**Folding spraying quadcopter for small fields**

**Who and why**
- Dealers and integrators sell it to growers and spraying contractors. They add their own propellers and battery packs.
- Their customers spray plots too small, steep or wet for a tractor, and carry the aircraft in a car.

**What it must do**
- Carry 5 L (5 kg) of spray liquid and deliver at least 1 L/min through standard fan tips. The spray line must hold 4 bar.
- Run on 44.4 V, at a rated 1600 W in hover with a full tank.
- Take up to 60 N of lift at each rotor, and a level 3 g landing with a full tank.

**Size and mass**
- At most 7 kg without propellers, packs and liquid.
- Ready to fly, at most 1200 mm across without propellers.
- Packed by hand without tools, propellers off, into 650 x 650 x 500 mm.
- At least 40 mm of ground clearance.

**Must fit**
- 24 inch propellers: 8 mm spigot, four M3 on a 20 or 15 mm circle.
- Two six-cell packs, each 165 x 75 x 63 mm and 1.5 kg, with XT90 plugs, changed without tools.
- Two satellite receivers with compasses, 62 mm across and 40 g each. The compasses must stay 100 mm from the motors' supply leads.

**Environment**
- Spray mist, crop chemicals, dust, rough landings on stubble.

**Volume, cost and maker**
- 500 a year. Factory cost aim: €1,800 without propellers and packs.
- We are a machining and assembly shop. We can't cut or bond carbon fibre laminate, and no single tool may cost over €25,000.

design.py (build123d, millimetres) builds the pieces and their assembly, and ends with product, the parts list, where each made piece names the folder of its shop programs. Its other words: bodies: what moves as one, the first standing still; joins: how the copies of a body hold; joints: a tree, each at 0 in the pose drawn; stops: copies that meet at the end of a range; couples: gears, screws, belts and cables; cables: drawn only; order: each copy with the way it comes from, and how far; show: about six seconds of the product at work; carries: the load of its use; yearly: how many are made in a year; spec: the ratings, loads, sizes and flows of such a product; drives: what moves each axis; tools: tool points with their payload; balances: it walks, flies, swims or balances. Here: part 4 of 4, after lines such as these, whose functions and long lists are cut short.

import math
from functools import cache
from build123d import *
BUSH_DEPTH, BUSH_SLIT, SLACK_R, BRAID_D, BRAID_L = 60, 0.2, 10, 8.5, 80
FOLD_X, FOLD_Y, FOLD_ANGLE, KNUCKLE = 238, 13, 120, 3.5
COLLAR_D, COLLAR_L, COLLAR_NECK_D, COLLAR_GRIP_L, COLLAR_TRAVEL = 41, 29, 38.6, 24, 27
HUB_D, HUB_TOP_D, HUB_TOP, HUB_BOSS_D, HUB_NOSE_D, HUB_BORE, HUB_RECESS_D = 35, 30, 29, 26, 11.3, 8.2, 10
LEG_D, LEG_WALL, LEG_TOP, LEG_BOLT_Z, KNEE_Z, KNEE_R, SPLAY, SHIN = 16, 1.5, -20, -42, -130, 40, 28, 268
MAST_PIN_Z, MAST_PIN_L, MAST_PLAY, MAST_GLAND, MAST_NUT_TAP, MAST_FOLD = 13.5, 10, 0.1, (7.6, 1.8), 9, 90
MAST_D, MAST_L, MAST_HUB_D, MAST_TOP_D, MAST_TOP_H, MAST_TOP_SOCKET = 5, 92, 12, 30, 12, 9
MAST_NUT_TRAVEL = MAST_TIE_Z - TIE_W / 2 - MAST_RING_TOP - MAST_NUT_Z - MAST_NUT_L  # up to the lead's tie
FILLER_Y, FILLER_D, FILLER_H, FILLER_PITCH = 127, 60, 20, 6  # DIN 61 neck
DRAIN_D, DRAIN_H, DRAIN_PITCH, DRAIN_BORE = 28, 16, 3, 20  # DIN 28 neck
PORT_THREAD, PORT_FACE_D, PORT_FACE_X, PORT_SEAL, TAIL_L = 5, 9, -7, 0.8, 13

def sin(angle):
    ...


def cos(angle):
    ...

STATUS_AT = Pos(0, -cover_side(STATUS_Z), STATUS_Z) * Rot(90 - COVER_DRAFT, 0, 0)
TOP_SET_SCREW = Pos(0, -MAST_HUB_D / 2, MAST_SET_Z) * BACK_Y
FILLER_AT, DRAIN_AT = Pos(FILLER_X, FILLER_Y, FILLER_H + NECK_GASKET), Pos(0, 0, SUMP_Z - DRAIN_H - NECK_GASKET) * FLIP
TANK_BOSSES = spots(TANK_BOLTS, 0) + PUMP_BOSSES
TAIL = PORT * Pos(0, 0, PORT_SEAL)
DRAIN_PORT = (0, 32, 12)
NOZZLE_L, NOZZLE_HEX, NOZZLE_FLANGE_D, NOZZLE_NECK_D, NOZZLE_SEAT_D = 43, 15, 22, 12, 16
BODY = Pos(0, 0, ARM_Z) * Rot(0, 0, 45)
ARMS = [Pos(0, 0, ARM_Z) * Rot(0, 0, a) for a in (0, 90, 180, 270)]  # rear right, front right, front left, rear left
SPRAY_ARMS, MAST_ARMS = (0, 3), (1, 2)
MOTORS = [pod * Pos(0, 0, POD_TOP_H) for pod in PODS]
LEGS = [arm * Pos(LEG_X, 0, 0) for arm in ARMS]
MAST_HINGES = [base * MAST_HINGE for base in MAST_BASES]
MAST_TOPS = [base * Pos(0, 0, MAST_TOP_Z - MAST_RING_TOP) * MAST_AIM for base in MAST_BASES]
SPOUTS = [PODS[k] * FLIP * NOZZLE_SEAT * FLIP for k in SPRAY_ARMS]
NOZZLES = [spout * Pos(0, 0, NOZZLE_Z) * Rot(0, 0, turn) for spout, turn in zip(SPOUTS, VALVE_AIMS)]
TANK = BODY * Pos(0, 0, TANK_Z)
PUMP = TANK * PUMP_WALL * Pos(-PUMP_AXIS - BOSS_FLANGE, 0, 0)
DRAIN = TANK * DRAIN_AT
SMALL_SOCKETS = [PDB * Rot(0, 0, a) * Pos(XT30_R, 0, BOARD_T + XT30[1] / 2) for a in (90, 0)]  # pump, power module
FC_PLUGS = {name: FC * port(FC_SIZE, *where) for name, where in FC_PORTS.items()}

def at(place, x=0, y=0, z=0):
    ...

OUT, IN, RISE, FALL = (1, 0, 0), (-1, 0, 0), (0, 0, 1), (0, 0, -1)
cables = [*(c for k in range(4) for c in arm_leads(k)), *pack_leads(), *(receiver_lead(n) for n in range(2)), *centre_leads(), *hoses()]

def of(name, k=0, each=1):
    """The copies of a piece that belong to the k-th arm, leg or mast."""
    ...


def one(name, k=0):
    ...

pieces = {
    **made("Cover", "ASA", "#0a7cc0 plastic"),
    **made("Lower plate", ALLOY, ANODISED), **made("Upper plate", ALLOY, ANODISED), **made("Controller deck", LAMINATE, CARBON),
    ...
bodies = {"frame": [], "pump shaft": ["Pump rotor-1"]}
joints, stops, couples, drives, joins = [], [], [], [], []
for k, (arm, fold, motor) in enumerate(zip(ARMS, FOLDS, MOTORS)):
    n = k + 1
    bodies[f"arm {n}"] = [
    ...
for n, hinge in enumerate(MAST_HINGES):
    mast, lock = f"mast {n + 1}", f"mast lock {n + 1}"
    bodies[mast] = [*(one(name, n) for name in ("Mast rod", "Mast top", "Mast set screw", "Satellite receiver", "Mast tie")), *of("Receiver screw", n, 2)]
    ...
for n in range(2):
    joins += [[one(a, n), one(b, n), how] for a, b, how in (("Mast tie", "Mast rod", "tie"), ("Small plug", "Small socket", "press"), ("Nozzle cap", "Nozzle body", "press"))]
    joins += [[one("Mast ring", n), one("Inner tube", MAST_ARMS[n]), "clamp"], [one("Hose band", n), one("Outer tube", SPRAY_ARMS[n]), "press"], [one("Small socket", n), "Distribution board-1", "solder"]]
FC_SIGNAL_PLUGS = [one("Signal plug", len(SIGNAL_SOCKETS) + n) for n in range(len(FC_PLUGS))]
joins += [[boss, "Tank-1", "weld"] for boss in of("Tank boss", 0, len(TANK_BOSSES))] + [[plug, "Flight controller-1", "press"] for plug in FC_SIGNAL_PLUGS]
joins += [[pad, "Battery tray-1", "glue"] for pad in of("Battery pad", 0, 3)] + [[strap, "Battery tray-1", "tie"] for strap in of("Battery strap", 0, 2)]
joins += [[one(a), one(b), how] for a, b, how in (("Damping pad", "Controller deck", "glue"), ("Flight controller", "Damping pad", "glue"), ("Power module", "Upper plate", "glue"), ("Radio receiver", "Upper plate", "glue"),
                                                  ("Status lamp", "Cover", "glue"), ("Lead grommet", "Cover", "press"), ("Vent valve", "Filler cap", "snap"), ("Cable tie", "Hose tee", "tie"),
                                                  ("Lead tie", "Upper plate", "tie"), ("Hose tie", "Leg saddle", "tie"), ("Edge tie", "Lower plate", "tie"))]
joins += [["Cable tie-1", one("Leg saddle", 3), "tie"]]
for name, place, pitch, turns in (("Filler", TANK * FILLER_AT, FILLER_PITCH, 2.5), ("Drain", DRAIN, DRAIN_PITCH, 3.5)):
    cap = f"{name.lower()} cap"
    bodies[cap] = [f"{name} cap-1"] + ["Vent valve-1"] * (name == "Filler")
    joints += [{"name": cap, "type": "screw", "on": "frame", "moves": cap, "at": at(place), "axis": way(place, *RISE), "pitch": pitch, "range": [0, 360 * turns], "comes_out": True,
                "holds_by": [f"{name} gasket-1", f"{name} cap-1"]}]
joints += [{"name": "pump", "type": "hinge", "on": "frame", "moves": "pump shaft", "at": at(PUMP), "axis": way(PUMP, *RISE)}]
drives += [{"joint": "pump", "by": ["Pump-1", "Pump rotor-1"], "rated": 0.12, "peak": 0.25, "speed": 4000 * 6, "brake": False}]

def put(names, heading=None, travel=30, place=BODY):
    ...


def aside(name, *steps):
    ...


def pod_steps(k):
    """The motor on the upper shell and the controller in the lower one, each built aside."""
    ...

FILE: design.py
def arm_steps(k):
    """The boom is built aside, and takes its loom and both bushes while its two ends are open."""
    arm = ARMS[k]
    inner_bush, outer_bush = of("Lead bush", k, 2)
    boom = [put(of("Inner tube", k))]
    if k in MAST_ARMS:
        boom += [put(of("Mast ring", MAST_ARMS.index(k)), OUT, 55, arm), put(of("Mast pinch screw", MAST_ARMS.index(k)), (0, -1, 0), 20, arm)]
    boom += [put(of("Fork socket", k), OUT, 35, arm), put(of("Fork rivet", k), RISE, 10), put(of("Tongue socket", k), OUT, 15, arm), put(of("Hinge pin", k), RISE, 30), put(f"@lock {k + 1}", OUT, 72, arm),
             put(of("Outer tube", k), OUT, 45, arm), put(of("Tongue rivet", k), RISE, 10), put(inner_bush, IN, 12, arm), put(outer_bush, OUT, BUSH_DEPTH + 12, arm)]
    if k in SPRAY_ARMS:
        boom += [put(of("Hose band", SPRAY_ARMS.index(k)), OUT, 130, arm)]
    return [aside(f"lock {k + 1}", put(of("Lock collar", k)), put(of("Collar O ring", k), OUT, 8, arm)), aside(f"boom {k + 1}", *boom),
            put(f"@boom {k + 1}", OUT, 35, arm), put(of("Root pin screw", k), RISE, 12), put(of("Root pinch screw", k, 2), RISE, 30), put(of("Arm plug", k), OUT, 8, arm),
            *pod_steps(k), put(f"@pod base {k + 1}", OUT, 50, arm), put(f"@pod top {k + 1}", RISE, 30), put(of("Pod pin screw", k), RISE, 12),
            put(of("Pod clamp screw", k, 4), RISE, 30), put(of("Pod shell screw", k, 2), FALL, 30)]


def leg_steps(k):
    leg = LEGS[k]
    return [aside(f"leg {k + 1}", put(of("Leg", k)), put(of("Foot", k), (sin(SPLAY), 0, -cos(SPLAY)), 25, leg), put(of("Tray clamp", k), RISE, 100),
                  put(of("Tray pin screw", k), (0, 1, 0), 10, leg), put(of("Tray pinch screw", k), (0, 1, 0), 20, leg),
                  put(of("Leg saddle", k), RISE, 35), put(of("Leg bolt", k), (0, -1, 0), 30, leg), put(of("Leg nut", k), (0, 1, 0), 10, leg)),
            put(f"@leg {k + 1}", FALL, 25), put(of("Leg cap", k), RISE, 25), put(of("Leg pin screw", k), RISE, 10), put(of("Leg clamp screw", k, 2), RISE, 25)]


def mast_steps(n):
    """The mast is pinned and locked aside, and screwed to its ring before it takes the receiver."""
    return [aside(f"mast nut {n + 1}", put(of("Mast nut", n)), put(of("Mast O ring", n), FALL, 20)),
            aside(f"mast {n + 1}", put(of("Mast base", n)), put(of("Mast rod", n), RISE, 12), put(of("Mast pin", n), OUT, 14, MAST_HINGES[n]), put(f"@mast nut {n + 1}", RISE, MAST_L + 12)),
            put(f"@mast {n + 1}", RISE, 15), put(of("Mast screw", n, 2), RISE, 15),
            aside(f"receiver {n + 1}", put(of("Mast top", n)), put(of("Satellite receiver", n), RISE, 15), put(of("Receiver screw", n, 2), FALL, 15)),
            put(f"@receiver {n + 1}", RISE, 20), put(of("Mast set screw", n), RISE, 8, MAST_TOPS[n] * TOP_SET_SCREW)]


def nozzle_steps(n):
    spout = SPOUTS[n]
    return [put(of("Nozzle mount", n), FALL, 15, spout), put(of("Nozzle screw", n, 4), FALL, 15, spout), *(put(of(name, n), IN, 12, spout) for name in ("Tail seal", "Hose tail")),
            *(put(of(name, n), FALL, 25, spout) for name in ("Drop seal", "Drop tube", "Nozzle body", "Nozzle tip", "Nozzle cap"))]


def both(name):
    return of(name, 0, 2)


order = [
    *(aside(f"root {k + 1}", put(of("Root clamp", k)), put(of("Root dowel", k, 2), FALL, 10)) for k in range(4)),
    put("Lower plate-1"), *(put(f"@root {k + 1}", RISE, 20) for k in range(4)), put(of("Frame standoff", 0, 8), RISE, 20), put(of("Lower screw", 0, 24), FALL, 15),
    aside("power board", put("Distribution board-1"), put(of("Arm socket", 0, 4) + both("Small socket"), RISE, 15)),
    put(of("Board spacer", 0, 4), RISE, 20), put(of("Board screw", 0, 4), FALL, 20), put("@power board", RISE, 40), put(of("Deck standoff", 0, 4), RISE, 25),
    *(step for k in range(4) for step in arm_steps(k)),
    *(put(of("Small plug", n), OUT, 10, socket) for n, socket in enumerate(SMALL_SOCKETS)), put(both("Pack plug"), RISE, 20),
    put("Controller deck-1", RISE, 25), put(of("Deck screw", 0, 4), RISE, 15), put("Damping pad-1", RISE, 20), put("Flight controller-1", RISE, 20),
    *(put(name, RISE, 6, plug) for name, plug in zip(FC_SIGNAL_PLUGS, FC_PLUGS.values())),
    aside("upper deck", put("Upper plate-1"), put(both("Cover block"), RISE, 15), put(of("Block screw", 0, 4), FALL, 15), put(["Power module-1", "Radio receiver-1"], RISE, 15)),
    put("@upper deck", RISE, 30), put(of("Upper screw", 0, 24), RISE, 20), {"put": ["Lead tie-1"], "in_place": "tied"},
    *(step for k in range(4) for step in leg_steps(k)),
    aside("carrier", put("Tank plate-1"), put(of("Tray post", 0, 4), RISE, 15), put(of("Post screw", 0, 4), FALL, 15), put("Battery tray-1", RISE, 20),
          put(of("Tray screw", 0, 4), RISE, 15), put(of("Battery pad", 0, 3), RISE, 15), {"put": both("Battery strap"), "in_place": "threaded"}),
    put("@carrier", FALL, 60), put(of("Plate screw", 0, 4), FALL, 20),
    aside("filler", put("Filler cap-1"), put("Vent valve-1", FALL, 25)),
    # The tank is tried for leaks once its bosses are welded in.
    aside("tank", put("Tank-1"), *(put(of("Tank boss", n) + of("Tank insert", n), RISE, 15, TANK * boss) for n, boss in enumerate(TANK_BOSSES)),
          put(["Pump-1", "Pump rotor-1"], IN, 70, PUMP), put(of("Pump screw", 0, 4), IN, 25, PUMP),
          put("Drain gasket-1", FALL, 10), put("Drain cap-1", FALL, 30) | {"lead": DRAIN_PITCH, "at": at(DRAIN)},
          put("Filler gasket-1", RISE, 10), put("@filler", RISE, 24) | {"lead": FILLER_PITCH, "at": at(TANK * FILLER_AT)}),
    put("@tank", FALL, 120), put(of("Tank washer", 0, 4), RISE, 15), put(of("Tank screw", 0, 4), RISE, 20),
    *(step for n in range(2) for step in mast_steps(n)), {"put": both("Mast tie"), "in_place": "tied"},
    # Nozzle holders are turned to face their way and set with thread sealant, for which joins has no word
    *(step for n in range(2) for step in nozzle_steps(n)),
    # Hose unions hang on their hoses and pack plugs on their leads, which order doesn't lay
    put(both("Hose union"), FALL, 20), put("Hose tee-1", IN, 15, ARMS[3]), {"put": ["Cable tie-1", "Hose tie-1", "Edge tie-1"], "in_place": "tied"},
    aside("lid", put("Cover-1"), put("Status lamp-1", FALL, 15, BODY * STATUS_AT)),
    put("@lid", RISE, 60), put("Cover screw-1", IN, 15), put("Cover screw-2", OUT, 15),
    put("Lead grommet-1", FALL, 12),  # it stays on the leads, and leaves its notch when the cover is lifted
]


def spin(turns):
    return {**{f"rotor {n}": (-1) ** n * 360 * turns for n in (1, 2, 3, 4)}, "pump": 360 * turns}


def locks(share):
    return {f"lock {n}.slide": share * COLLAR_TRAVEL for n in (1, 2, 3, 4)} | {f"mast lock {n}.slide": share * MAST_NUT_TRAVEL for n in (1, 2)}


def folds(share):
    return {f"fold {n}": share * FOLD_ANGLE for n in (1, 2, 3, 4)} | {f"mast {n}": share * MAST_FOLD for n in (1, 2)}


product = {
    "name": "Folding 5 L spraying quadcopter",
    "yearly": 500,
    "pieces": pieces,
    "bodies": bodies,
    "joins": joins,
    "joints": joints,
    "stops": stops,
    "couples": couples,
    "drives": drives,
    "balances": True,
    "tools": [{"on": "Tank-1", "at": at(TANK, 0, 0, -60), "payload_kg": 5}],
    "carries": [{"on": ["Tank-1"], "newtons": 49}, {"on": ["Battery tray-1"], "newtons": 30}],
    "cables": cables,
    "order": order,
    "show": [{"move": spin(6), "seconds": 2.5, "steady": True}, {"move": locks(1), "seconds": 0.7}, {"move": folds(1), "seconds": 1.3}, {"move": folds(0), "seconds": 1.3}, {"move": locks(0), "seconds": 0.7}],
    "spec": {"grams": 5700, "volts": 44.4, "watts": 1600,
             "loads": [{"on": one("Rotor bell", k), "newtons": 60, "way": [0, 0, 1], "at": at(motor, 0, 0, HUB_TOP)} for k, motor in enumerate(MOTORS)],
             "flows": [{"of": "water", "bar": 0, "in": at(TANK * FILLER_AT, 0, 0, -10), "out": at(DRAIN * Pos(0, -2), *DRAIN_PORT), "bore": 2},
                       *({"of": "water", "bar": 4, "in": at(spout * TAIL, 0, 0, TAIL_L - 2), "out": at(nozzle, 0, 0, -NOZZLE_L - 11), "bore": 1} for spout, nozzle in zip(SPOUTS, NOZZLES))]},
}
